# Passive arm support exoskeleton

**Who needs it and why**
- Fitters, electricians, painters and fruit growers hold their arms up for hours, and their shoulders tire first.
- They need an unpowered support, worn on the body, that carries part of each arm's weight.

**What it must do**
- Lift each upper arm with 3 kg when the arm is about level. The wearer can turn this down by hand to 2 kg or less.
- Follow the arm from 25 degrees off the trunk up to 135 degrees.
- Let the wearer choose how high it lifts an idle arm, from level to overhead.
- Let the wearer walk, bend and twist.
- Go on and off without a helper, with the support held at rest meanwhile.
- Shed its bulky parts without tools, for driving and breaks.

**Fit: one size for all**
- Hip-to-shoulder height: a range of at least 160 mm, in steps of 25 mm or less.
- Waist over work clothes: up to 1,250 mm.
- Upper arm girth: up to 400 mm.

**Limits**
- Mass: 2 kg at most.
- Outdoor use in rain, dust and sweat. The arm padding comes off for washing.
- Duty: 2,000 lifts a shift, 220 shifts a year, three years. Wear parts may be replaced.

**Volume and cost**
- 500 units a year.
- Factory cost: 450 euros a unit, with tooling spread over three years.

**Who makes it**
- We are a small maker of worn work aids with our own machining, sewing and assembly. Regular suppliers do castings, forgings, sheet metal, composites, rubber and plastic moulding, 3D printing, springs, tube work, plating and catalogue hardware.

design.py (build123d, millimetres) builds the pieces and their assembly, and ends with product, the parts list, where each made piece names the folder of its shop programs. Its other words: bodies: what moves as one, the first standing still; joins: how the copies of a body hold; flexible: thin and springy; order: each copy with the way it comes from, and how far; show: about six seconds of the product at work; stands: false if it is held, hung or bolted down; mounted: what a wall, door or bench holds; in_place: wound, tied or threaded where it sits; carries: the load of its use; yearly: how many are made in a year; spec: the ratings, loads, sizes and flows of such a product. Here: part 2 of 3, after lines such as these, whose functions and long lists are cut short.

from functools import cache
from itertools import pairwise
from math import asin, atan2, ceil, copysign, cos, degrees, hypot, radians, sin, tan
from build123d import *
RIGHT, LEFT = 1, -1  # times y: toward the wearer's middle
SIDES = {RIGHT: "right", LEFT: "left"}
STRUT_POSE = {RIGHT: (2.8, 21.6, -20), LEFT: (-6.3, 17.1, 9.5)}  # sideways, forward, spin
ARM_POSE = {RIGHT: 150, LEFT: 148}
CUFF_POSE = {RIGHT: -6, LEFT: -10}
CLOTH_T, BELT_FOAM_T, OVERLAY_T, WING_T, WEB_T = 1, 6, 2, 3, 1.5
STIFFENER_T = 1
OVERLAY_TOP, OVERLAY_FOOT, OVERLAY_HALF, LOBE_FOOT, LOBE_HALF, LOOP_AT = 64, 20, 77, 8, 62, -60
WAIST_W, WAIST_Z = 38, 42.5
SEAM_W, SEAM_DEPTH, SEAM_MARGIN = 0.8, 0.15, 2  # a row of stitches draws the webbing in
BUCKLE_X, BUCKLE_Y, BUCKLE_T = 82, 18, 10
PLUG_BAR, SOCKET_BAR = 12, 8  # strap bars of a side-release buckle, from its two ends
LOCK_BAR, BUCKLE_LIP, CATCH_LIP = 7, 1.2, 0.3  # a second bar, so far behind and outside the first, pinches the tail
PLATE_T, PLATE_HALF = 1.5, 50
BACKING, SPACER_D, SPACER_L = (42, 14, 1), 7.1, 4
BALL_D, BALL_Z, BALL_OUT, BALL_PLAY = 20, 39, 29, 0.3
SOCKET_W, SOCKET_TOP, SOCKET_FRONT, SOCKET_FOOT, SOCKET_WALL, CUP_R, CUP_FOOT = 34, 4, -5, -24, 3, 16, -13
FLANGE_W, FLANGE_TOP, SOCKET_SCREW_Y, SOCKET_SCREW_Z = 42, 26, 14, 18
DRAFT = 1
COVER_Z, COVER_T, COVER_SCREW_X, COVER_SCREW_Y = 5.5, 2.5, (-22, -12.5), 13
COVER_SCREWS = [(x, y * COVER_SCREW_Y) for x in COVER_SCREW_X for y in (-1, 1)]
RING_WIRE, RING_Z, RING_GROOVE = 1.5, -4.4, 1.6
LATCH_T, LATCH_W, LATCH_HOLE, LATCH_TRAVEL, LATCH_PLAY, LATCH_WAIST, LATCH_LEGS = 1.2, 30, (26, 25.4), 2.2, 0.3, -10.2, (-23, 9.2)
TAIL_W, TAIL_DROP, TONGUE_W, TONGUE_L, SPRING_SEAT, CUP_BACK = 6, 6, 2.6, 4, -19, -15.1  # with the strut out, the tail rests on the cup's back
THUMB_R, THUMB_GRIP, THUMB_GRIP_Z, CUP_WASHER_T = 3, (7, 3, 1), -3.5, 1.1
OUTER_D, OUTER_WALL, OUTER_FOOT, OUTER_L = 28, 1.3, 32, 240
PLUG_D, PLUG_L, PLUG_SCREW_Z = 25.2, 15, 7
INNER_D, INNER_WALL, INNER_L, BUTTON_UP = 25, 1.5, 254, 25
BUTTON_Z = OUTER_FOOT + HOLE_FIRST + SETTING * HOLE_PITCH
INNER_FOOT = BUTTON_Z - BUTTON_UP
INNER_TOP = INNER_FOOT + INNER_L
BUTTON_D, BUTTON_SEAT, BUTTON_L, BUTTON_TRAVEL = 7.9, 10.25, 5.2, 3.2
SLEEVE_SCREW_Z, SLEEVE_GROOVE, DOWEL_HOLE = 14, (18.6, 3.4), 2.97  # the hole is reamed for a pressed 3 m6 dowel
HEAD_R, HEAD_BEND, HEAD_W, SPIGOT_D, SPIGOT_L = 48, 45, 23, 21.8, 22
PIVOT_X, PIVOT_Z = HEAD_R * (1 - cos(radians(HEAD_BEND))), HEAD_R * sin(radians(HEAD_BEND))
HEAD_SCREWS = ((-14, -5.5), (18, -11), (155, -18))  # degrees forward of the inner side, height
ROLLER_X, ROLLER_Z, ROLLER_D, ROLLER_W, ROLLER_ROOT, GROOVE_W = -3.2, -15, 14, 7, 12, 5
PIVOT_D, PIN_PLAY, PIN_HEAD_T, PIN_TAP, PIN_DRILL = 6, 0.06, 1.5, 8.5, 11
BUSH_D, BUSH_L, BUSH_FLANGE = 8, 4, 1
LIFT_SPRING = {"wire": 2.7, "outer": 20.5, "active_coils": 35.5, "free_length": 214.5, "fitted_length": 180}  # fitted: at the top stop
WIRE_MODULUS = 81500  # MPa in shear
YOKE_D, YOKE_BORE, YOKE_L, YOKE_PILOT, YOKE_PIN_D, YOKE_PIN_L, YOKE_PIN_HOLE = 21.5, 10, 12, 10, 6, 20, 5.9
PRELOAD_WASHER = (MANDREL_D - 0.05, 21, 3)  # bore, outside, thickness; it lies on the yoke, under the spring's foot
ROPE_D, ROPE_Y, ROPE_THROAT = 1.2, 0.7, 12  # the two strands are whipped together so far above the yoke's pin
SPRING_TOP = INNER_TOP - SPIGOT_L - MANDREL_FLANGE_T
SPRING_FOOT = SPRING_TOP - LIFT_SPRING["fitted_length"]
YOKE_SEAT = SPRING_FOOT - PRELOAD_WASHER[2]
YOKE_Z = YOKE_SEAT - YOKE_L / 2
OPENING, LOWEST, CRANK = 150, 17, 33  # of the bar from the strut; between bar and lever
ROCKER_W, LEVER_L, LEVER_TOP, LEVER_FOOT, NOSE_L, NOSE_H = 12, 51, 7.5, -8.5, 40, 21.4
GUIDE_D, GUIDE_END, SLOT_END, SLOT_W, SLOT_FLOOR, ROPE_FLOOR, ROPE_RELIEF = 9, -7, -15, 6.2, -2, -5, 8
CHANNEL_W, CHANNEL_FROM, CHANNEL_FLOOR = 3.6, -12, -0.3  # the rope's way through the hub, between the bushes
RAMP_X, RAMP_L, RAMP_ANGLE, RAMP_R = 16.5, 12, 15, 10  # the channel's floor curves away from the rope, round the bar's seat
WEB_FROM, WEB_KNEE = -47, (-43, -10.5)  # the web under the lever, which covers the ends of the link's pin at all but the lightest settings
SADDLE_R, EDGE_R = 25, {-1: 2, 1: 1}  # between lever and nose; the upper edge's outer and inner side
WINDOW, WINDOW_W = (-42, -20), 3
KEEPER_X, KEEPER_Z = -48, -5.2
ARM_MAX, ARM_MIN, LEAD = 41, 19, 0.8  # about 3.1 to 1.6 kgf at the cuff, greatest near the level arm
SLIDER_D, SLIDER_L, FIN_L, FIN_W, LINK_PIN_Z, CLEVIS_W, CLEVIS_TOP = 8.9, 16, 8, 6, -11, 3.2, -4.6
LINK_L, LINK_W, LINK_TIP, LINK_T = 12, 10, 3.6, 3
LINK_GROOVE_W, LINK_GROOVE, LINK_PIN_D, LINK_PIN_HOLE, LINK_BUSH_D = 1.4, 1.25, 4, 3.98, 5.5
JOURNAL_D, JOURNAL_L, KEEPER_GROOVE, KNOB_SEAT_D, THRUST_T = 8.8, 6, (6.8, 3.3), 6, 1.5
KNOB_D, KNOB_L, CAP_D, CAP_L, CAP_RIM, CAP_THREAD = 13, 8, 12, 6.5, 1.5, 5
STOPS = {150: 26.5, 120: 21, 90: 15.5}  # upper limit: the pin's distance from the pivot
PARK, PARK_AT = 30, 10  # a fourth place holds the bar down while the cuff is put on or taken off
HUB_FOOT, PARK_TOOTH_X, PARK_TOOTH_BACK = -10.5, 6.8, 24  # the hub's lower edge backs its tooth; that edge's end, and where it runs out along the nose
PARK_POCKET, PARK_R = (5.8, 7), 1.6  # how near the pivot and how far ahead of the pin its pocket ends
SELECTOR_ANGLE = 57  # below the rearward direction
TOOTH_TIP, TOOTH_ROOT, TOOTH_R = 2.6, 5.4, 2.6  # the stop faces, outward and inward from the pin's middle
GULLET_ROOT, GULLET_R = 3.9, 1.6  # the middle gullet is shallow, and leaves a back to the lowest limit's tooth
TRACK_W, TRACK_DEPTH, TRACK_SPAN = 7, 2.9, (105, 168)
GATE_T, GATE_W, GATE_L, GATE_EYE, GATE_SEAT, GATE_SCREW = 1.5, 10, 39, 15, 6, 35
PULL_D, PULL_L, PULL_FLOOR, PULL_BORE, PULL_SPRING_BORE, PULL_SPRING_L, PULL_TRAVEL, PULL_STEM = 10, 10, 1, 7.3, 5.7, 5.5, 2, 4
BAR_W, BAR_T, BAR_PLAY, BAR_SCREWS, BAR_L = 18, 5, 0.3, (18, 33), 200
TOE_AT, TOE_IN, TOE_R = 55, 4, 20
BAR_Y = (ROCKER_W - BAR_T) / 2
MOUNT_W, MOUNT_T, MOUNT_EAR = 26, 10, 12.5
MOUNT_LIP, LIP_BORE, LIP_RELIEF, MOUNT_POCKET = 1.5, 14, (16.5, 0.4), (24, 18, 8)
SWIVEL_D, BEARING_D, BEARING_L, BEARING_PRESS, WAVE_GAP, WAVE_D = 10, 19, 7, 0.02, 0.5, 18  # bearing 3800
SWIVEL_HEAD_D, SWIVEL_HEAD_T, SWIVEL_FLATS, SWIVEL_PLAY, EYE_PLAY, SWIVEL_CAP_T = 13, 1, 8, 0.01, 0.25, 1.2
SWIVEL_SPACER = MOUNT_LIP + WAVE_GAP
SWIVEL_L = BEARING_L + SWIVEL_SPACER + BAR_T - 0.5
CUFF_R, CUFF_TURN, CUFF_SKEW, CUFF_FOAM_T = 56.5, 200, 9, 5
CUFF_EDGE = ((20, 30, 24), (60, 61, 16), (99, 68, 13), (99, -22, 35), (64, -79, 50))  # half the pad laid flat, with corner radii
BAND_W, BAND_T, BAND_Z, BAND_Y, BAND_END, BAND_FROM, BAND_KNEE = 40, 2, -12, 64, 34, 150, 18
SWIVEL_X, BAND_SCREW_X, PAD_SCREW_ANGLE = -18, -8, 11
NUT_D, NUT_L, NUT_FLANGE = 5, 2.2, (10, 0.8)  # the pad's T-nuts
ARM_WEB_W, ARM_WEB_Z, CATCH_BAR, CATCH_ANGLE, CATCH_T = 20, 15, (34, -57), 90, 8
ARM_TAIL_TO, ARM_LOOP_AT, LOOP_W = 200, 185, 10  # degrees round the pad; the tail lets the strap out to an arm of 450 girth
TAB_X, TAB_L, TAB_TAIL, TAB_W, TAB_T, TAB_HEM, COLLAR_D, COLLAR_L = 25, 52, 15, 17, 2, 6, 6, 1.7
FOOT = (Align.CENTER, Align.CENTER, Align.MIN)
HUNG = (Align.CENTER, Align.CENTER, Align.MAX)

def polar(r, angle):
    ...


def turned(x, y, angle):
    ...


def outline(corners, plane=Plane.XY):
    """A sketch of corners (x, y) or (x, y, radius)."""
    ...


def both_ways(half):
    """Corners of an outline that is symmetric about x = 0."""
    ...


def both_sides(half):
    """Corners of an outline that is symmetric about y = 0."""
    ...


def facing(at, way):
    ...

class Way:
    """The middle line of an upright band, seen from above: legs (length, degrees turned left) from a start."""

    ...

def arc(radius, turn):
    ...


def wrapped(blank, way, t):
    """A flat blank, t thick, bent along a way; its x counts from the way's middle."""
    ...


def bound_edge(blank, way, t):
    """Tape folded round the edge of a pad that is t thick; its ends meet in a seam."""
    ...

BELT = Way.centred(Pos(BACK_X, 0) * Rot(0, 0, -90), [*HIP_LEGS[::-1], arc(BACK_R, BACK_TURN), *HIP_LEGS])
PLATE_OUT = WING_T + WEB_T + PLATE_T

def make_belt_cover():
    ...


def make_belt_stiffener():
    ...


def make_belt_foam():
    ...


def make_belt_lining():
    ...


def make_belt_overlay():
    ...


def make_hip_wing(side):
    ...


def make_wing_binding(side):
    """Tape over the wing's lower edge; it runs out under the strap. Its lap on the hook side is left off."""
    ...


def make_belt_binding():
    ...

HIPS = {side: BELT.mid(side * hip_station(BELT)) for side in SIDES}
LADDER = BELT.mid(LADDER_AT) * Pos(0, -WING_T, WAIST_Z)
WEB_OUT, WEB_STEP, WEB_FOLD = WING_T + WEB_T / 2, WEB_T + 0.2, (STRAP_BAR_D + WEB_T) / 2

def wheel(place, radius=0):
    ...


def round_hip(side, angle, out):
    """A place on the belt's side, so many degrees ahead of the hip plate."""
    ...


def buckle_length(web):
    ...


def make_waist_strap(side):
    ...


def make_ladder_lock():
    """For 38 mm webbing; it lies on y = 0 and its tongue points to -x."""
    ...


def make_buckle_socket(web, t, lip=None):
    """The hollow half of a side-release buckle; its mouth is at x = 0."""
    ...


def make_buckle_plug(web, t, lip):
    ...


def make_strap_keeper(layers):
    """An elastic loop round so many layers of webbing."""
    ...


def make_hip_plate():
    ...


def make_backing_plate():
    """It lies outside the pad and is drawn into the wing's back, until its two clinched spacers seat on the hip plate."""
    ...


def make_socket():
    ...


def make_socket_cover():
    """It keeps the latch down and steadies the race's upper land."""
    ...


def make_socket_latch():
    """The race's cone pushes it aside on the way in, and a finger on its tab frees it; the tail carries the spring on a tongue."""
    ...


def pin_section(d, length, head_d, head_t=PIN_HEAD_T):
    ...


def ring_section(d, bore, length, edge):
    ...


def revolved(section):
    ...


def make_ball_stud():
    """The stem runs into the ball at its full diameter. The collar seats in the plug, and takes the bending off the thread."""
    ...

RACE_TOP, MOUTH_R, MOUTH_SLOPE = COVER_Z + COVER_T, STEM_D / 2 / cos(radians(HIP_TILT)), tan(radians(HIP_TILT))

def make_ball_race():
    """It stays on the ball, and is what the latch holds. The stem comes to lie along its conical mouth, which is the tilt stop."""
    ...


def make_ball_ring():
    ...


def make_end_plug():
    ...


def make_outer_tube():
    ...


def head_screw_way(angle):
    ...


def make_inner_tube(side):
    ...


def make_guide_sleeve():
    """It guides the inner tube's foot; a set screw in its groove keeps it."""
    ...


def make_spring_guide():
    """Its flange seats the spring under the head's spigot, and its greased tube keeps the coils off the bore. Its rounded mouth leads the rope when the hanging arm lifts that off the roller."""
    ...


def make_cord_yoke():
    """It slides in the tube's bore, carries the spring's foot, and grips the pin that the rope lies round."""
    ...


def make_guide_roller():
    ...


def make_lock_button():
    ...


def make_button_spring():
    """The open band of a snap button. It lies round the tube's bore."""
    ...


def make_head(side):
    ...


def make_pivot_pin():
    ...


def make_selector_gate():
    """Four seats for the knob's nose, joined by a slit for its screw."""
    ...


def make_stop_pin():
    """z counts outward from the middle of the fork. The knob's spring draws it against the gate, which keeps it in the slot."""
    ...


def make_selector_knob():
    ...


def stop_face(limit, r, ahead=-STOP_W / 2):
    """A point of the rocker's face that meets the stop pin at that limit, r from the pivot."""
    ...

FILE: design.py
def park_pocket():
    """Corners of the room in which the stop pin lies when the bar is parked."""
    near, ahead = PARK_POCKET
    return [(*stop_face(PARK, *corner), PARK_R) for corner in ((near,), (STOPS[90],), (STOPS[90], ahead), (near, ahead))]


def on_nose(side, z):
    """Where the nose's upper (1) or lower (-1) edge comes to the height z."""
    return (z * cos(radians(CRANK)) - side * NOSE_H / 2) / sin(radians(CRANK)), z


def rocker_corners():
    tip = lambda limit: (*stop_face(limit, STOPS[limit] + TOOTH_TIP), 0.5)
    gullet = lambda limit, root, radius: (*stop_face(limit, STOPS[limit] - root), radius)
    teeth = [tip(150), gullet(150, TOOTH_ROOT, TOOTH_R), tip(120), gullet(120, GULLET_ROOT, GULLET_R), tip(90)]
    return [(-LEVER_L, LEVER_FOOT), (WEB_FROM, LEVER_FOOT, 5), (*WEB_KNEE, 3), *teeth, (stop_face(90, -HUB_FOOT)[0], HUB_FOOT, TOOTH_R),
            (PARK_TOOTH_X, HUB_FOOT, 1), (*turned(PARK_TOOTH_BACK, -NOSE_H / 2, CRANK), SADDLE_R), (*turned(NOSE_L, -NOSE_H / 2, CRANK), 7), (*turned(NOSE_L, NOSE_H / 2, CRANK), 7), (*on_nose(1, LEVER_TOP), SADDLE_R), (-LEVER_L, LEVER_TOP)]


def rocker_crest():
    """The upper edge, run out past both ends."""
    x = on_nose(1, LEVER_TOP)[0] - SADDLE_R * tan(radians(CRANK / 2))
    return Way.taut((-LEVER_L - 6, LEVER_TOP, 0), (x, LEVER_TOP + SADDLE_R, SADDLE_R), (*turned(NOSE_L + 4, NOSE_H / 2, CRANK), 0))


def crest_blend(y, radius):
    """What rounding takes off the upper edge on that side."""
    way = rocker_crest()
    (first, _), (bend, _), _ = way.legs
    a, b, middle, c, d = [wheel(way.at(s))[:2] for s in (0, first, first + bend / 2, first + bend, way.length)]
    with BuildPart() as blend:
        with BuildLine(Plane.XZ):
            Line(a, b)
            ThreePointArc(b, middle, c)
            Line(c, d)
        with BuildSketch(Plane.YZ.offset(a[0])):
            with Locations((y * ROCKER_W / 2, LEVER_TOP)):
                Rectangle(2 * radius, 2 * radius)
            with Locations((y * (ROCKER_W / 2 - radius), LEVER_TOP - radius)):
                Circle(radius, mode=Mode.SUBTRACT)
        sweep()
    return blend.part


def make_rocker(side):
    with BuildPart() as rocker:
        extrude(outline(rocker_corners(), Plane.XZ), ROCKER_W / 2, both=True)
        for y, radius in EDGE_R.items():
            add(crest_blend(y, radius), mode=Mode.SUBTRACT)
        with Locations(facing((GUIDE_END, 0, 0), (-1, 0, 0))):  # the slider's guide
            Cylinder(GUIDE_D / 2, LEVER_L, align=FOOT, mode=Mode.SUBTRACT)
        with BuildSketch(Plane.XY.offset(SLOT_FLOOR)):  # slot for its fin, and the rope's way past the nose
            SlotCenterPoint((-LEVER_L, 0), (SLOT_END, 0), SLOT_W)
            SlotCenterPoint((NOSE_L, 0), (ROPE_RELIEF, 0), SLOT_W)
        extrude(amount=-20, mode=Mode.SUBTRACT)
        with Locations((0, 0, ROPE_FLOOR)):  # the link lies here when the arm hangs
            Box(2 * LEVER_L, SLOT_W, 20, align=HUNG, mode=Mode.SUBTRACT)
        with BuildSketch(Plane.XY.offset(CHANNEL_FLOOR)):
            SlotCenterPoint((NOSE_L, 0), (CHANNEL_FROM, 0), CHANNEL_W)
        extrude(amount=-20, mode=Mode.SUBTRACT)
        run, rise = polar(RAMP_L, RAMP_ANGLE)
        ramp = [(ROPE_RELIEF, CHANNEL_FLOOR), (RAMP_X, CHANNEL_FLOOR, RAMP_R), (RAMP_X + run, CHANNEL_FLOOR + rise), (RAMP_X + run, ROPE_FLOOR), (ROPE_RELIEF, ROPE_FLOOR)]
        extrude(outline(ramp, Plane.XZ), CHANNEL_W / 2, both=True, mode=Mode.SUBTRACT)
        with BuildSketch(Plane.XZ):  # the window shows the setting
            SlotCenterPoint((sum(WINDOW) / 2, 0), (WINDOW[1], 0), WINDOW_W)
        extrude(amount=ROCKER_W, mode=Mode.SUBTRACT)
        with BuildSketch(Plane.XZ.offset(ROCKER_W / 2)):  # the stop pin's track at the lowest limit, and its park pocket
            with BuildLine() as track:
                CenterArc((0, 0), STOPS[90], 180 + TRACK_SPAN[0], TRACK_SPAN[1] - TRACK_SPAN[0])
            SlotArc(track.edge(), TRACK_W)
            add(outline(park_pocket()))
        extrude(amount=-TRACK_DEPTH, mode=Mode.SUBTRACT)
        with BuildSketch(Plane.XZ.offset(-ROCKER_W / 2)):  # the bar's seat
            SlotCenterPoint(polar(NOSE_L, CRANK), polar(BAR_SCREWS[0], CRANK), BAR_W + BAR_PLAY)
        extrude(amount=BAR_T, mode=Mode.SUBTRACT)
        with Locations(Plane.XZ):
            Hole(BUSH_D / 2)
            with Locations([polar(r, CRANK) for r in BAR_SCREWS]):
                Hole(2)  # M4
            with Locations((KEEPER_X, KEEPER_Z)):
                Hole(1.5)  # M3 through both lips, so that the screw doesn't pinch the guide
        if side == LEFT:
            mirror(about=Plane.XZ, mode=Mode.REPLACE)
    return rocker.part


def make_slider():
    with BuildPart() as slider:
        with BuildSketch(Plane.XZ):
            Rectangle(FIN_L, -LINK_PIN_Z, align=(Align.CENTER, Align.MAX))
            with Locations((0, LINK_PIN_Z)):
                Circle(FIN_L / 2)
                Circle(LINK_PIN_HOLE / 2, mode=Mode.SUBTRACT)
        extrude(amount=FIN_W / 2, both=True)
        with Locations(Plane.YZ.offset((SLIDER_L - FIN_L) / 2)):  # the barrel takes the fin's moment off the screw
            Cylinder(SLIDER_D / 2, SLIDER_L)
            Hole(2.5)  # M5
        with BuildSketch(Plane.YZ):  # the link's clevis
            SlotCenterPoint((0, -15), (0, CLEVIS_TOP - CLEVIS_W / 2), CLEVIS_W)
        extrude(amount=SLIDER_L, both=True, mode=Mode.SUBTRACT)
    return slider.part


def link_plan(less=0):
    """A teardrop from the pin to the tip; less is taken off all round."""
    flank = 90 - degrees(asin((LINK_W - LINK_TIP) / 2 / LINK_L))
    with BuildSketch() as plan:
        with BuildLine():
            eye = CenterArc((0, 0), LINK_W / 2 - less, flank, 360 - 2 * flank)
            tip = CenterArc((LINK_L, 0), LINK_TIP / 2 - less, -flank, 2 * flank)
            Line(eye @ 1, tip @ 0)
            Line(tip @ 1, eye @ 0)
        make_face()
    return plan.sketch


def make_pull_link():
    """A solid thimble: the rope lies in the groove round its rim, and presses it on to its bush."""
    with BuildPart() as link:
        extrude(link_plan(), LINK_T / 2, both=True)
        Box(4 * LINK_L, 2 * LINK_W, LINK_GROOVE_W, mode=Mode.SUBTRACT)
        extrude(link_plan(LINK_GROOVE), LINK_GROOVE_W / 2, both=True)
        Hole(LINK_BUSH_D / 2)
    return link.part


# z = 0 is the lever's end: M5 toward -z, the journal with the keeper's groove, the knob's seat, M4 for the cap
SCREW_TIP, KNOB_END = -LEVER_L - GUIDE_END + 1, THRUST_T + KNOB_L
GROOVE_Z = (-LEVER_L - KEEPER_X - KEEPER_GROOVE[1] / 2, -LEVER_L - KEEPER_X + KEEPER_GROOVE[1] / 2)
SEAT_R = (KNOB_SEAT_D - PIN_PLAY) / 2
LEAD_SECTION = [(0, SCREW_TIP), (2, SCREW_TIP), (2.5, SCREW_TIP + 0.5), (2.5, -JOURNAL_L - 1.5), (1.95, -JOURNAL_L - 1.5), (1.95, -JOURNAL_L), (JOURNAL_D / 2, -JOURNAL_L),
                (JOURNAL_D / 2, GROOVE_Z[0]), (KEEPER_GROOVE[0] / 2, GROOVE_Z[0]), (KEEPER_GROOVE[0] / 2, GROOVE_Z[1]), (JOURNAL_D / 2, GROOVE_Z[1]), (JOURNAL_D / 2, 0),
                (SEAT_R, 0), (SEAT_R, KNOB_END - 1.8), (SEAT_R - 0.3, KNOB_END - 1.5), (1.5, KNOB_END - 1.5), (1.5, KNOB_END), (2, KNOB_END), (2, KNOB_END + CAP_THREAD - 0.5), (1.5, KNOB_END + CAP_THREAD), (0, KNOB_END + CAP_THREAD)]


def make_lead_screw():
    """Thread, journal and the slider's guide are greased."""
    return revolved(LEAD_SECTION)


KNOB_SECTION = ring_section(KNOB_D, KNOB_SEAT_D, KNOB_L, 0.5)


def make_force_knob():
    with BuildPart() as knob:
        revolve(outline(KNOB_SECTION, Plane.XZ), Axis.Z)
        with Locations(facing((0, 0, KNOB_L / 2), (1, 0, 0))):
            Cylinder(1.5, KNOB_D, align=FOOT, mode=Mode.SUBTRACT)  # M3 set screw
    return knob.part


def make_knob_nut():
    with BuildPart() as nut:
        Cylinder(CAP_D / 2, CAP_RIM, align=FOOT)
        with Locations((0, 0, CAP_RIM)):
            Sphere(CAP_D / 2, 0, 90, align=FOOT)
        split(bisect_by=Plane.XY.offset(CAP_L), keep=Keep.BOTTOM)
        Hole(2)  # M4
    return nut.part


def arm_bar_layer():
    """The bar lies along x from the pivot and toes in toward +y."""
    root, bend = BAR_SCREWS[0] - BAR_W / 2, arc(TOE_R + BAR_T / 2, TOE_IN)
    way = Way(Pos(root, 0), [(TOE_AT - root - bend[0] / 2, 0), bend, (BAR_L + BAR_W / 2 - TOE_AT - bend[0] / 2, 0)])
    with BuildSketch() as blank:
        with Locations(((way.length - BAR_W) / 2, 0)):  # the eye keys the swivel pin
            eye = Circle((SWIVEL_D + EYE_PLAY) / 2, mode=Mode.PRIVATE) & Rectangle(BAR_W, SWIVEL_FLATS + EYE_PLAY, mode=Mode.PRIVATE)
        SlotOverall(way.length, BAR_W)
        add(eye, mode=Mode.SUBTRACT)
    return blank.sketch, way, BAR_T


BAR_EYE = arm_bar_layer()[1].at(BAR_L - BAR_SCREWS[0] + BAR_W / 2)


def make_arm_bar():
    with BuildPart() as bar:
        add(wrapped(*arm_bar_layer()))
        with Locations([facing((x, BAR_T / 2, 0), (0, 1, 0)) for x in BAR_SCREWS]):
            CounterSinkHole(2.25, 4.5, counter_sink_angle=90)  # ISO 10642 M4
    return bar.part


SWIVEL_SECTION = pin_section(SWIVEL_D - SWIVEL_PLAY, SWIVEL_L, SWIVEL_HEAD_D, SWIVEL_HEAD_T)


def make_swivel_pin():
    """One screw from outside draws it, the bearing's inner ring and the spacing washer tight against the bar."""
    with BuildPart() as pin:
        revolve(outline(SWIVEL_SECTION, Plane.XZ), Axis.Z)
        Hole(2.5)  # M5
        with Locations([(0, y * (SWIVEL_FLATS / 2 + 1), SWIVEL_L) for y in (-1, 1)]):
            Box(SWIVEL_D, 2, BAR_T, align=HUNG, mode=Mode.SUBTRACT)
    return pin.part


# ---------------------------------------------------------------- cuff

CUFF_T = CUFF_FOAM_T + STIFFENER_T + 2 * CLOTH_T
CUFF_OUT = CUFF_R + CUFF_T / 2
CUFF_LAYERS = {
    "cover": ((CUFF_T - CLOTH_T) / 2, CLOTH_T),
    "stiffener": (CUFF_FOAM_T / 2, STIFFENER_T),
    "foam": (-STIFFENER_T / 2, CUFF_FOAM_T),
    "lining": ((CLOTH_T - CUFF_T) / 2, CLOTH_T),
    "binding": (0, CUFF_T),
}
PAD_SCREWS = (180 + CUFF_SKEW - PAD_SCREW_ANGLE, 180 + CUFF_SKEW + PAD_SCREW_ANGLE)


def cuff_layer(name):
    out, t = CUFF_LAYERS[name]
    tip = CUFF_FOAM_T
    bend = arc(CUFF_R, CUFF_TURN - degrees(2 * tip / CUFF_R))
    way = Way.centred(Pos(-CUFF_R, 0) * Rot(0, 0, -90), [(tip, 0), bend, (tip, 0)]).beside(out)
    stretch = way.length / 2 / max(x for x, _, _ in CUFF_EDGE)
    with BuildSketch() as blank:
        add(outline(both_ways([(x * stretch, z, r) for x, z, r in CUFF_EDGE])))
        if name in ("cover", "stiffener", "foam"):  # the T-nuts' flanges lie in the foam
            with Locations([(x * (CUFF_R + out) * radians(PAD_SCREW_ANGLE), BAND_Z) for x in (-1, 1)]):
                Circle(NUT_FLANGE[0] / 2 + 0.5 if name == "foam" else NUT_D / 2, mode=Mode.SUBTRACT)
    return blank.sketch, way, t


def make_cuff_cover():
    return wrapped(*cuff_layer("cover"))

def make_cuff_stiffener():
    """A shell that spreads the band's lift along the arm."""
    return wrapped(*cuff_layer("stiffener"))


def make_cuff_foam():
    return wrapped(*cuff_layer("foam"))


def make_cuff_lining():
    return wrapped(*cuff_layer("lining"))


def make_cuff_binding():
    return bound_edge(*cuff_layer("binding"))


def cuff_band_layer():
    """It is symmetric, so that one band serves both arms."""
    radius, tip = CUFF_OUT + BAND_T / 2, 4
    way = Way.taut(wheel(Rot(0, 0, BAND_FROM) * Pos(radius, -tip)), (0, 0, radius), (SWIVEL_X - BAR_W / 2, BAND_KNEE - BAND_Y, BAND_KNEE), (BAND_END, -BAND_Y, 0))
    end = way.length / 2
    with BuildSketch() as blank:
        add(outline(both_sides([(-end, 15, 5), (end - 90, 15, 60), (end - 64, BAND_W / 2, 30), (end - 42, BAND_W / 2, 10), (end - 30, MOUNT_W / 2, 10), (end, MOUNT_W / 2, 3)])))
        with Locations([(tip - end + radius * radians(angle - BAND_FROM), 0) for angle in PAD_SCREWS]):
            Circle(1.7, mode=Mode.SUBTRACT)
        with Locations([(end - BAND_END + x, 0) for x in (BAND_SCREW_X, TAB_X)]):
            Circle(2.25, mode=Mode.SUBTRACT)
    return blank.sketch, way, BAND_T


def make_cuff_band():
    return wrapped(*cuff_band_layer())


def mount_corners():
    rear, front, top, foot = SWIVEL_X - MOUNT_EAR, SWIVEL_X + MOUNT_EAR, BAND_Z + MOUNT_W / 2, BAND_Z - MOUNT_W / 2
    return [(rear, MOUNT_EAR, 12), (rear, -MOUNT_EAR, 10), (-10, foot, 8), (BAND_END, foot, 3), (BAND_END, top, 3), (3, top, 10), (front - 4, MOUNT_EAR, 12)]


def make_cuff_mount(side):
    """The band lies on z = 0. The bearing goes in from that side against a lip, so that the cuff can't draw off it."""
    seat = MOUNT_T - MOUNT_LIP
    with BuildPart() as mount:
        extrude(outline(mount_corners()), -MOUNT_T)
        with BuildSketch():
            with Locations(((BAND_SCREW_X + TAB_X) / 2, BAND_Z)):
                SlotOverall(*MOUNT_POCKET[:2])
        extrude(amount=-MOUNT_POCKET[2], mode=Mode.SUBTRACT)
        with Locations((SWIVEL_X, 0)):
            CounterSinkHole((BEARING_D - BEARING_PRESS) / 2, BEARING_D / 2 + 0.5, seat, 90)
            CounterBoreHole(LIP_BORE / 2, LIP_RELIEF[0] / 2, seat + LIP_RELIEF[1])
        with Locations((BAND_SCREW_X, BAND_Z), (TAB_X, BAND_Z)):
            Hole(2)  # M4
        if side == RIGHT:
            mirror(about=Plane.XZ, mode=Mode.REPLACE)
    return mount.part


CATCH = Pos(*CATCH_BAR) * Rot(0, 0, CATCH_ANGLE) * Pos(SOCKET_BAR + buckle_length(ARM_WEB_W), 0)


def arm_way():
    """From its tail, which lies back along it, through the catch's tongue, over the arm, round the pad, and sewn round the bar of the catch's body."""
    radius, knee = CUFF_OUT + WEB_T / 2, 12
    over = (7, radius - knee + 0.3)
    tail = [wheel(Rot(0, 0, ARM_TAIL_TO) * Pos(radius + WEB_STEP, 4)), (0, 0, -radius - WEB_STEP), (*over, -knee - WEB_STEP), wheel(CATCH * Pos(PLUG_BAR + LOCK_BAR, -CATCH_LIP), WEB_FOLD)]
    return Way.taut(*tail, wheel(CATCH * Pos(PLUG_BAR, 0), -WEB_FOLD), (*over, knee), (0, 0, radius), (*CATCH_BAR, -WEB_FOLD), (*polar(radius + WEB_STEP, -80), 0))


def make_tail_loop():
    """An elastic bridge, sewn to the pad on both sides of the arm strap; the tail is tucked under it."""
    inner, half = CUFF_OUT + WEB_STEP + WEB_T, ARM_WEB_W / 2
    with BuildPart() as loop:
        section = outline(both_sides([(inner, half), (CUFF_OUT, half), (CUFF_OUT, half + CLOTH_T), (inner + CLOTH_T, half + CLOTH_T, 1.5)]), Plane.XZ)
        revolve(section, Axis.Z, degrees(LOOP_W / inner))
    return loop.part


def make_arm_strap():
    with BuildPart() as strap:
        extrude(arm_way().strip(WEB_T), ARM_WEB_W / 2, both=True)
    return strap.part


def tab_blank():
    with BuildSketch() as blank:
        add(outline(both_sides([(-TAB_TAIL, TAB_W / 2, 3), (TAB_L - 12, TAB_W / 2, 30), (TAB_L, TAB_W / 2 + 2.5, 1.5)])))
        Circle(COLLAR_D / 2 + 0.1, mode=Mode.SUBTRACT)
    return blank.sketch


def make_pull_tab():
    """Webbing; the hand draws the cuff down by it."""
    with BuildPart() as tab:
        extrude(tab_blank(), TAB_T)
        with Locations([(TAB_L - TAB_HEM, 0, z) for z in (0, TAB_T)]):
            Box(SEAM_W, TAB_W - SEAM_MARGIN, 2 * SEAM_DEPTH, mode=Mode.SUBTRACT)
    return tab.part


COLLAR_SECTION = pin_section(COLLAR_D, COLLAR_L, 14)


def make_tab_collar():
    """The screw clamps the band through it, and its head squeezes the tab."""
    with BuildPart() as collar:
        revolve(outline(COLLAR_SECTION, Plane.XZ), Axis.Z)
        Hole(2.15)
    return collar.part


# ---------------------------------------------------------------- standard parts

def make_ring(bore, d, length):
    """A washer, a spacer, or the room of a coil spring at its fitted length."""
    with BuildPart() as ring:
        Cylinder(d / 2, length, align=FOOT)
        Hole(bore / 2)
    return ring.part


def make_screw(d, length, head, key):
    """head: its half section, from the shank round to the axis; key: the socket across flats."""
    top = head[-1][1]
    with BuildPart() as screw:
        revolve(outline([(0, -length), (0.38 * d, -length), (d / 2, 0.12 * d - length), *head], Plane.XZ), Axis.Z)
        with BuildSketch(Plane.XY.offset(top)):
            RegularPolygon(key / 2, 6, major_radius=False)
        extrude(amount=-0.55 * key, mode=Mode.SUBTRACT)
    return screw.part


def make_button_screw(d, length):
    return make_screw(d, length, [(d / 2, 0), (0.95 * d, 0), (0.95 * d, 0.08 * d), (0.68 * d, 0.55 * d, 0.5 * d), (0, 0.55 * d)], d / 2 + 0.5)


def make_dowel(d, length):
    return revolved(ring_section(d, 0, length, d / 10))


def make_flanged_bush(bore, d, flange_d):
    """The flange stands on z = 0, the sleeve points to -z."""
    with BuildPart() as bush:
        Cylinder(flange_d / 2, BUSH_FLANGE, align=FOOT)
        Cylinder(d / 2, BUSH_L, align=HUNG)
        Hole(bore / 2)
    return bush.part


def make_bearing_inner(play=0):
    """The inner ring, with its two rows of balls as one band."""
    with BuildPart() as ring:
        with Locations((0, 0, BEARING_L / 2)):
            Cylinder(SWIVEL_HEAD_D / 2 + play, BEARING_L)
            Cylinder(BEARING_D / 2 - 1.5 + play, BEARING_L - 2 + 2 * play)
        Hole(SWIVEL_D / 2)
    return ring.part


def make_bearing_outer():
    with BuildPart() as ring:
        add(make_ring(SWIVEL_HEAD_D, BEARING_D, BEARING_L))
        add(make_bearing_inner(0.03), mode=Mode.SUBTRACT)
    return ring.part


def make_wave_washer():
    """Bowed higher than its gap; its crown lies on z = 0."""
    t, r, free = 0.2, WAVE_D / 2, WAVE_GAP + 0.2
    radius = r * r / (2 * (free - t))
    with BuildPart() as washer:
        extrude(Plane.XZ * Way.centred(Pos(0, t / 2), [arc(radius, 30)]).strip(t), r + 1, both=True)
        Cylinder(r, 4, mode=Mode.INTERSECT)
        Hole(SWIVEL_HEAD_D / 2 + 0.2)
    return washer.part


def make_cup_washer():
    return revolved([(2.15, 0), (6.5, 0), (6.5, 3, 1.5), (4.2, 3, 0.5), (4.2, CUP_WASHER_T), (2.15, CUP_WASHER_T)])


def make_pad_nut():
    """A T-nut whose barrel seats on the band at z = 0; its prongs, clinched through the stiffener, are left off."""
    flange_d, flange_t = NUT_FLANGE
    with BuildPart() as nut:
        Cylinder(NUT_D / 2, NUT_L, align=HUNG)
        with Locations((0, 0, -NUT_L)):
            Cylinder(flange_d / 2, flange_t, align=HUNG)
        Hole(1.5)  # M3
    return nut.part


LATCH_SPRING = {"wire": 0.45, "outer": 4.2, "active_coils": 5, "free_length": 9.2, "fitted_length": round(SPRING_SEAT + BALL_OUT - SOCKET_WALL - TAIL_DROP * tan(radians(DRAFT)), 1)}
SELECTOR_SPRING = {"wire": 0.45, "outer": 5.3, "active_coils": 3, "free_length": 8, "fitted_length": PULL_SPRING_L}


def make_spring(spring):
    return make_ring(spring["outer"] - 2 * spring["wire"], spring["outer"], spring["fitted_length"])


# ---------------------------------------------------------------- places

def rope_run(opening, arm=ARM_MAX):
    """Length of link and rope from the slider's pin to the roller's front, and their direction in the strut."""
    x, z = turned(-arm, LINK_PIN_Z, opening - 90 - CRANK)
    dx, dz, r = ROLLER_X - PIVOT_X - x, ROLLER_Z - PIVOT_Z - z, (ROLLER_ROOT + ROPE_D) / 2
    slant = asin(r / hypot(dx, dz))
    heading = atan2(dz, dx) + slant
    return hypot(dx, dz) * cos(slant) + r * (heading + radians(90)), degrees(heading)


SWING = OPENING - LOWEST
HANGING = OPENING - PARK + 5  # the wearer's arm at rest, from the top stop
STROKE = rope_run(LOWEST)[0] - rope_run(OPENING)[0]
LINK_SWING = rope_run(OPENING)[1] - rope_run(LOWEST)[1] - SWING
COIL_D = LIFT_SPRING["outer"] - LIFT_SPRING["wire"]
SPRING_RATE = WIRE_MODULUS * LIFT_SPRING["wire"] ** 4 / (8 * COIL_D ** 3 * LIFT_SPRING["active_coils"])
SPRING_N = round(SPRING_RATE * (LIFT_SPRING["free_length"] - LIFT_SPRING["fitted_length"] + STROKE))
FLIP = {RIGHT: Location(), LEFT: Rot(180, 0, 0)}  # pieces that serve the left side turned over

SOCKET = {s: HIPS[s] * Pos(0, -PLATE_OUT - BALL_OUT, BALL_Z) * Rot(0, 0, -90) for s in SIDES}
STRUT = {s: Pos(SOCKET[s].position) * Rot(*STRUT_POSE[s]) for s in SIDES}
HEAD = {s: STRUT[s] * Pos(0, 0, INNER_TOP) for s in SIDES}
PIVOT = {s: HEAD[s] * Pos(PIVOT_X, 0, PIVOT_Z) for s in SIDES}
GATE = {s: PIVOT[s] * Rot(0, 180 - SELECTOR_ANGLE, 0) for s in SIDES}
ROCKER = {s: PIVOT[s] * Rot(0, 90 + CRANK - ARM_POSE[s], 0) for s in SIDES}
SPINDLE = {s: ROCKER[s] * Plane((-LEVER_L, 0, 0), x_dir=(0, 0, -1), z_dir=(-1, 0, 0)).location for s in SIDES}
LINK = {s: ROCKER[s] * Pos(-ARM_MAX, 0, LINK_PIN_Z) * Rot(0, ARM_POSE[s] - 90 - CRANK - rope_run(ARM_POSE[s])[1], 0) for s in SIDES}
BAR = {s: ROCKER[s] * Rot(0, -CRANK, 0) * Pos(0, s * BAR_Y, 0) for s in SIDES}
EYE = {s: BAR[s] * FLIP[s] * BAR_EYE * FLIP[s] for s in SIDES}
CUFF = {s: EYE[s] * Rot(0, CUFF_POSE[s], 0) * Pos(-SWIVEL_X, s * (BAR_T / 2 + WAVE_GAP + MOUNT_T + BAND_T / 2 + BAND_Y), 0) for s in SIDES}
MOUNT = {s: CUFF[s] * Pos(0, -s * (BAND_Y + BAND_T / 2)) * Rot(-s * 90, 0, 0) for s in SIDES}
BAND = {s: CUFF[s] * Pos(0, 0, BAND_Z) for s in SIDES}
STRAP = {s: CUFF[s] * Pos(0, 0, ARM_WEB_Z) for s in SIDES}
PAD = {s: CUFF[s] * Rot(0, 0, s * CUFF_SKEW) for s in SIDES}
BUCKLE = Pos(BUCKLE_X, BUCKLE_Y, WAIST_Z) * Rot(0, 0, 90)

UP, DOWN, AHEAD, BEHIND, INWARD, OUTWARD = (0, 0, 1), (0, 0, -1), (1, 0, 0), (-1, 0, 0), (0, 1, 0), (0, -1, 0)
STOP_AT, GATE_FACE = STOPS[OPENING], HEAD_W / 2 + GATE_T
FLANGE_FACE = SOCKET_WALL - BALL_OUT - 0.1
SPRING_Z = SOCKET_TOP + LATCH_T / 2 - TAIL_DROP
ROPE_X = ROLLER_X + (ROLLER_ROOT + ROPE_D) / 2
BEARING_Y = BAR_T / 2 + SWIVEL_SPACER


def handed(v, side):
    x, y, z = v
    return Vector(x, side * y, z)


def pair(frames, piece, *spots):
    """Copies for the right side, then the left; a spot is (point, way of the piece's z), with y toward the wearer's middle."""
    return [frames[s] * facing(handed(at, s), handed(way, s)) * piece for s in SIDES for at, way in spots]


def twice(frames, piece, place=Location()):
    return [frames[s] * place * piece for s in SIDES]


def flipped(frames, piece, place=Location()):
    return [frames[s] * FLIP[s] * place * piece for s in SIDES]


def pad_spots(r):
    return [((*polar(r, angle), 0), (*polar(1, angle), 0)) for angle in PAD_SCREWS]


def head_spots(screws):
    return [(head_screw_way(angle) * (INNER_D / 2) + Vector(0, 0, z), head_screw_way(angle)) for angle, z in screws]


def socket_spots(x):
    return [((x, y, SOCKET_SCREW_Z), AHEAD) for y in (-SOCKET_SCREW_Y, SOCKET_SCREW_Y)]


if __name__ == "__main__":
    bush, m3x6, m4x8 = make_flanged_bush(PIVOT_D, BUSH_D, 12), make_button_screw(3, 6), make_button_screw(4, 8)
    cover_screw = make_screw(2.9, 13, [(1.45, -1.3), (2.75, 0), (0, 0)], 2)
    bar_screw = make_screw(4, 12, [(2, -2.48), (4.48, 0), (0, 0)], 2.5)
    selector_screw = make_screw(3, 4, [(1.5, 0), (2, 0), (2, 8), (3.5, 8), (3.5, 11, 0.3), (0, 11)], 2.5)
    set_screw = make_screw(3, 3, [(1.5, 0), (0, 0)], 1.5)
    assembly = Compound(children=[
        Location() * make_belt_cover(),  # Belt cover-1
        Location() * make_belt_stiffener(),  # Belt stiffener-1
        Location() * make_belt_foam(),  # Belt foam-1
        Location() * make_belt_lining(),  # Belt lining-1
        Location() * make_belt_binding(),  # Belt binding-1
        Location() * make_belt_overlay(),  # Belt overlay-1
        Location() * make_hip_wing(RIGHT),  # Hip wing right-1
        Location() * make_hip_wing(LEFT),  # Hip wing left-1
        Location() * make_wing_binding(RIGHT),  # Wing binding right-1
        Location() * make_wing_binding(LEFT),  # Wing binding left-1
        Pos(0, 0, WAIST_Z) * make_waist_strap(RIGHT),  # Waist strap right-1
        Pos(0, 0, WAIST_Z) * make_waist_strap(LEFT),  # Waist strap left-1
        LADDER * make_ladder_lock(),  # Ladder lock-1
        BUCKLE * make_buckle_socket(WAIST_W, BUCKLE_T, BUCKLE_LIP),  # Buckle body-1
        BUCKLE * make_buckle_plug(WAIST_W, BUCKLE_T, BUCKLE_LIP),  # Buckle tongue-1
        *twice({s: round_hip(s, 100, WEB_OUT + WEB_STEP) for s in SIDES}, make_strap_keeper(3), Pos(0, 0, WAIST_Z)),  # Strap keeper
        BELT.mid(LOOP_AT) * Pos(0, -WEB_OUT - WEB_STEP / 2, WAIST_Z) * make_strap_keeper(2),  # Belt loop-1
        *twice(HIPS, make_hip_plate(), Pos(0, PLATE_T / 2 - PLATE_OUT, BALL_Z)),  # Hip plate
        *twice(HIPS, make_backing_plate(), Pos(0, PLATE_T + SPACER_L - PLATE_OUT, BALL_Z + SOCKET_SCREW_Z) * Rot(90, 0, 0)),  # Backing plate
        *pair(SOCKET, make_ring(4, SPACER_D, SPACER_L), *socket_spots(-BALL_OUT - PLATE_T - SPACER_L)),  # Belt spacer
        *twice(SOCKET, make_socket()),  # Hip socket
        *pair(SOCKET, make_cup_washer(), *socket_spots(FLANGE_FACE)),  # Cup washer
        *pair(SOCKET, make_button_screw(4, 10), *socket_spots(FLANGE_FACE + CUP_WASHER_T)),  # Socket screw
        *twice(SOCKET, make_socket_latch(), Pos(0, 0, SOCKET_TOP)),  # Socket latch
        *pair(SOCKET, make_spring(LATCH_SPRING), ((SPRING_SEAT, 0, SPRING_Z), BEHIND)),  # Latch spring
        *twice(SOCKET, make_socket_cover(), Pos(0, 0, COVER_Z)),  # Socket cover
        *pair(SOCKET, cover_screw, *[((x, y, RACE_TOP - 0.05), UP) for x, y in COVER_SCREWS]),  # Cover screw
        *twice(SOCKET, make_ball_race()),  # Ball race
        *twice(SOCKET, make_ball_ring(), Pos(0, 0, RING_Z)),  # Ball ring
        *twice(STRUT, make_ball_stud()),  # Ball stud
        *twice(STRUT, make_end_plug(), Pos(0, 0, OUTER_FOOT)),  # End plug
        *twice(STRUT, make_outer_tube(), Pos(0, 0, OUTER_FOOT)),  # Outer tube
        *pair(STRUT, m3x6, ((OUTER_D / 2, 0, OUTER_FOOT + PLUG_SCREW_Z), AHEAD)),  # Plug screw
        STRUT[RIGHT] * Pos(0, 0, INNER_FOOT) * make_inner_tube(RIGHT),  # Inner tube right-1
        STRUT[LEFT] * Pos(0, 0, INNER_FOOT) * make_inner_tube(LEFT),  # Inner tube left-1
        *twice(STRUT, make_guide_sleeve(), Pos(0, 0, INNER_FOOT)),  # Guide sleeve
        *pair(STRUT, set_screw, ((SLEEVE_GROOVE[0] / 2 + 3, 0, INNER_FOOT + SLEEVE_SCREW_Z), AHEAD)),  # Sleeve screw
        *twice(STRUT, make_button_spring(), Pos(0, 0, BUTTON_Z)),  # Button spring
        *pair(STRUT, make_lock_button(), ((-BUTTON_SEAT, 0, BUTTON_Z), BEHIND)),  # Lock button
        *pair(STRUT, make_spring_guide(), ((0, 0, SPRING_TOP), DOWN)),  # Spring guide
        *twice(STRUT, make_spring(LIFT_SPRING), Pos(0, 0, SPRING_FOOT)),  # Lift spring
        *twice(STRUT, make_ring(*PRELOAD_WASHER), Pos(0, 0, YOKE_SEAT)),  # Preload washer
        *twice(STRUT, make_cord_yoke(), Pos(0, 0, YOKE_SEAT)),  # Cord yoke
        *pair(STRUT, make_dowel(YOKE_PIN_D, YOKE_PIN_L), ((-YOKE_PIN_L / 2, 0, YOKE_Z), AHEAD)),  # Yoke pin
        HEAD[RIGHT] * make_head(RIGHT),  # Head right-1
        HEAD[LEFT] * make_head(LEFT),  # Head left-1
        *pair(HEAD, m3x6, *head_spots(HEAD_SCREWS[:2])),  # Head screw
        *pair(HEAD, m3x6, *head_spots(HEAD_SCREWS[2:])),  # Spigot screw
        *pair(HEAD, make_guide_roller(), ((ROLLER_X, 0, ROLLER_Z), INWARD)),  # Guide roller
        *pair(HEAD, make_dowel(3, 16), ((ROLLER_X, -8, ROLLER_Z), INWARD)),  # Roller axle
        *pair(PIVOT, make_pivot_pin(), ((0, HEAD_W / 2, 0), OUTWARD)),  # Pivot pin
        *pair(PIVOT, m4x8, ((0, -GATE_FACE, 0), OUTWARD)),  # Pivot screw
        *flipped(GATE, make_selector_gate(), Pos(0, -HEAD_W / 2, 0) * Rot(90, 0, 0)),  # Selector gate
        *pair(GATE, m3x6, ((GATE_SCREW, -GATE_FACE, 0), OUTWARD)),  # Gate screw
        *flipped(GATE, make_stop_pin(), Pos(STOP_AT, 0, 0) * Rot(90, 0, 0)),  # Stop pin
        *pair(GATE, make_selector_knob(), ((STOP_AT, -GATE_FACE, 0), OUTWARD)),  # Selector knob
        *pair(GATE, make_spring(SELECTOR_SPRING), ((STOP_AT, -GATE_FACE - PULL_FLOOR, 0), OUTWARD)),  # Selector spring
        *pair(GATE, selector_screw, ((STOP_AT, -HEAD_W / 2, 0), OUTWARD)),  # Selector screw
        ROCKER[RIGHT] * make_rocker(RIGHT),  # Rocker right-1
        ROCKER[LEFT] * make_rocker(LEFT),  # Rocker left-1
        *pair(ROCKER, bush, ((0, ROCKER_W / 2, 0), INWARD), ((0, -ROCKER_W / 2, 0), OUTWARD)),  # Pivot bush
        *twice(ROCKER, make_slider(), Pos(-ARM_MAX, 0, 0)),  # Slider
        *pair(LINK, make_dowel(LINK_PIN_D, FIN_W), ((0, -FIN_W / 2, 0), INWARD)),  # Link pin
        *twice(LINK, make_pull_link(), Rot(90, 0, 0)),  # Pull link
        *pair(LINK, make_ring(LINK_PIN_D + 0.03, LINK_BUSH_D, LINK_T), ((0, -LINK_T / 2, 0), INWARD)),  # Link bush
        *twice(SPINDLE, make_lead_screw()),  # Lead screw
        *pair(ROCKER, make_button_screw(3, 12), ((KEEPER_X, -ROCKER_W / 2, KEEPER_Z), OUTWARD)),  # Keeper screw
        *twice(SPINDLE, make_ring(6.2, 12, THRUST_T)),  # Thrust washer
        *twice(SPINDLE, make_force_knob(), Pos(0, 0, THRUST_T)),  # Force knob
        *pair(SPINDLE, set_screw, ((SEAT_R + 3, 0, THRUST_T + KNOB_L / 2), AHEAD)),  # Set screw
        *twice(SPINDLE, make_knob_nut(), Pos(0, 0, KNOB_END)),  # Knob nut
        *flipped(BAR, make_arm_bar()),  # Arm bar
        *pair(BAR, bar_screw, *[((x, BAR_T / 2, 0), INWARD) for x in BAR_SCREWS]),  # Bar screw
        *pair(EYE, make_bearing_inner(), ((0, BEARING_Y, 0), INWARD)),  # Swivel inner ring
        *pair(EYE, make_bearing_outer(), ((0, BEARING_Y, 0), INWARD)),  # Swivel outer ring
        *pair(EYE, make_ring(SWIVEL_D + 0.1, SWIVEL_HEAD_D, SWIVEL_SPACER), ((0, BAR_T / 2, 0), INWARD)),  # Swivel washer
        *pair(EYE, make_wave_washer(), ((0, BAR_T / 2 + WAVE_GAP, 0), OUTWARD)),  # Wave washer
        *flipped(EYE, make_swivel_pin(), Pos(0, BEARING_Y + BEARING_L) * Rot(90, 0, 0)),  # Swivel pin
        MOUNT[RIGHT] * make_cuff_mount(RIGHT),  # Cuff mount right-1
        MOUNT[LEFT] * make_cuff_mount(LEFT),  # Cuff mount left-1
        *pair(EYE, make_ring(5.3, 15, SWIVEL_CAP_T), ((0, -BAR_T / 2, 0), OUTWARD)),  # Swivel cap
        *pair(EYE, make_button_screw(5, 12), ((0, -BAR_T / 2 - SWIVEL_CAP_T, 0), OUTWARD)),  # Swivel screw
        *pair(BAND, make_button_screw(4, 10), ((BAND_SCREW_X, BAND_T / 2 - BAND_Y, 0), INWARD)),  # Band screw
        *flipped(BAND, make_cuff_band()),  # Cuff band
        *twice(PAD, make_cuff_cover()),  # Cuff cover
        *twice(PAD, make_cuff_stiffener()),  # Cuff stiffener
        *twice(PAD, make_cuff_foam()),  # Cuff foam
        *twice(PAD, make_cuff_lining()),  # Cuff lining
        *twice(PAD, make_cuff_binding()),  # Cuff binding
        *pair(BAND, make_pad_nut(), *pad_spots(CUFF_OUT - 0.02)),  # Pad nut
        *pair(BAND, make_button_screw(3, 5), *pad_spots(CUFF_OUT + BAND_T)),  # Pad screw
        *flipped(STRAP, make_buckle_socket(ARM_WEB_W, CATCH_T), CATCH),  # Catch body
        *flipped(STRAP, make_buckle_plug(ARM_WEB_W, CATCH_T, CATCH_LIP), CATCH),  # Catch tongue
        *pair(BAND, make_tab_collar(), ((TAB_X, BAND_T / 2 - BAND_Y + COLLAR_L, 0), OUTWARD)),  # Tab collar
        *pair(BAND, make_button_screw(4, 12), ((TAB_X, BAND_T / 2 - BAND_Y + COLLAR_L + PIN_HEAD_T, 0), INWARD)),  # Tab screw
        *flipped(STRAP, make_arm_strap()),  # Arm strap
        *flipped(STRAP, make_tail_loop(), Rot(0, 0, ARM_LOOP_AT)),  # Tail loop
        *flipped(BAND, make_pull_tab(), Pos(TAB_X, BAND_T / 2 - BAND_Y) * Rot(-90, 0, 0)),  # Pull tab
    ])


# ---------------------------------------------------------------- product

def made(name, material, finish, **more):
    return {name: {"folder": name.lower().replace(" ", "_"), "material": material, "finish": finish, **more}}


def thread(male, d, pitch, start, end, axis=UP):
    return {"male": male, "d": d, "pitch": pitch, "from": [start * v for v in axis], "to": [end * v for v in axis]}


def stainless(name, finish="stainless steel"):
    return {"bought": name, "material": "stainless steel 304", "finish": finish}


def polymer(name):
    return {"bought": name, "material": "PA6", "finish": "dark grey plastic"}


def locked(screw, finish="stainless steel"):
    return stainless(f"{screw} with thread lock", finish)
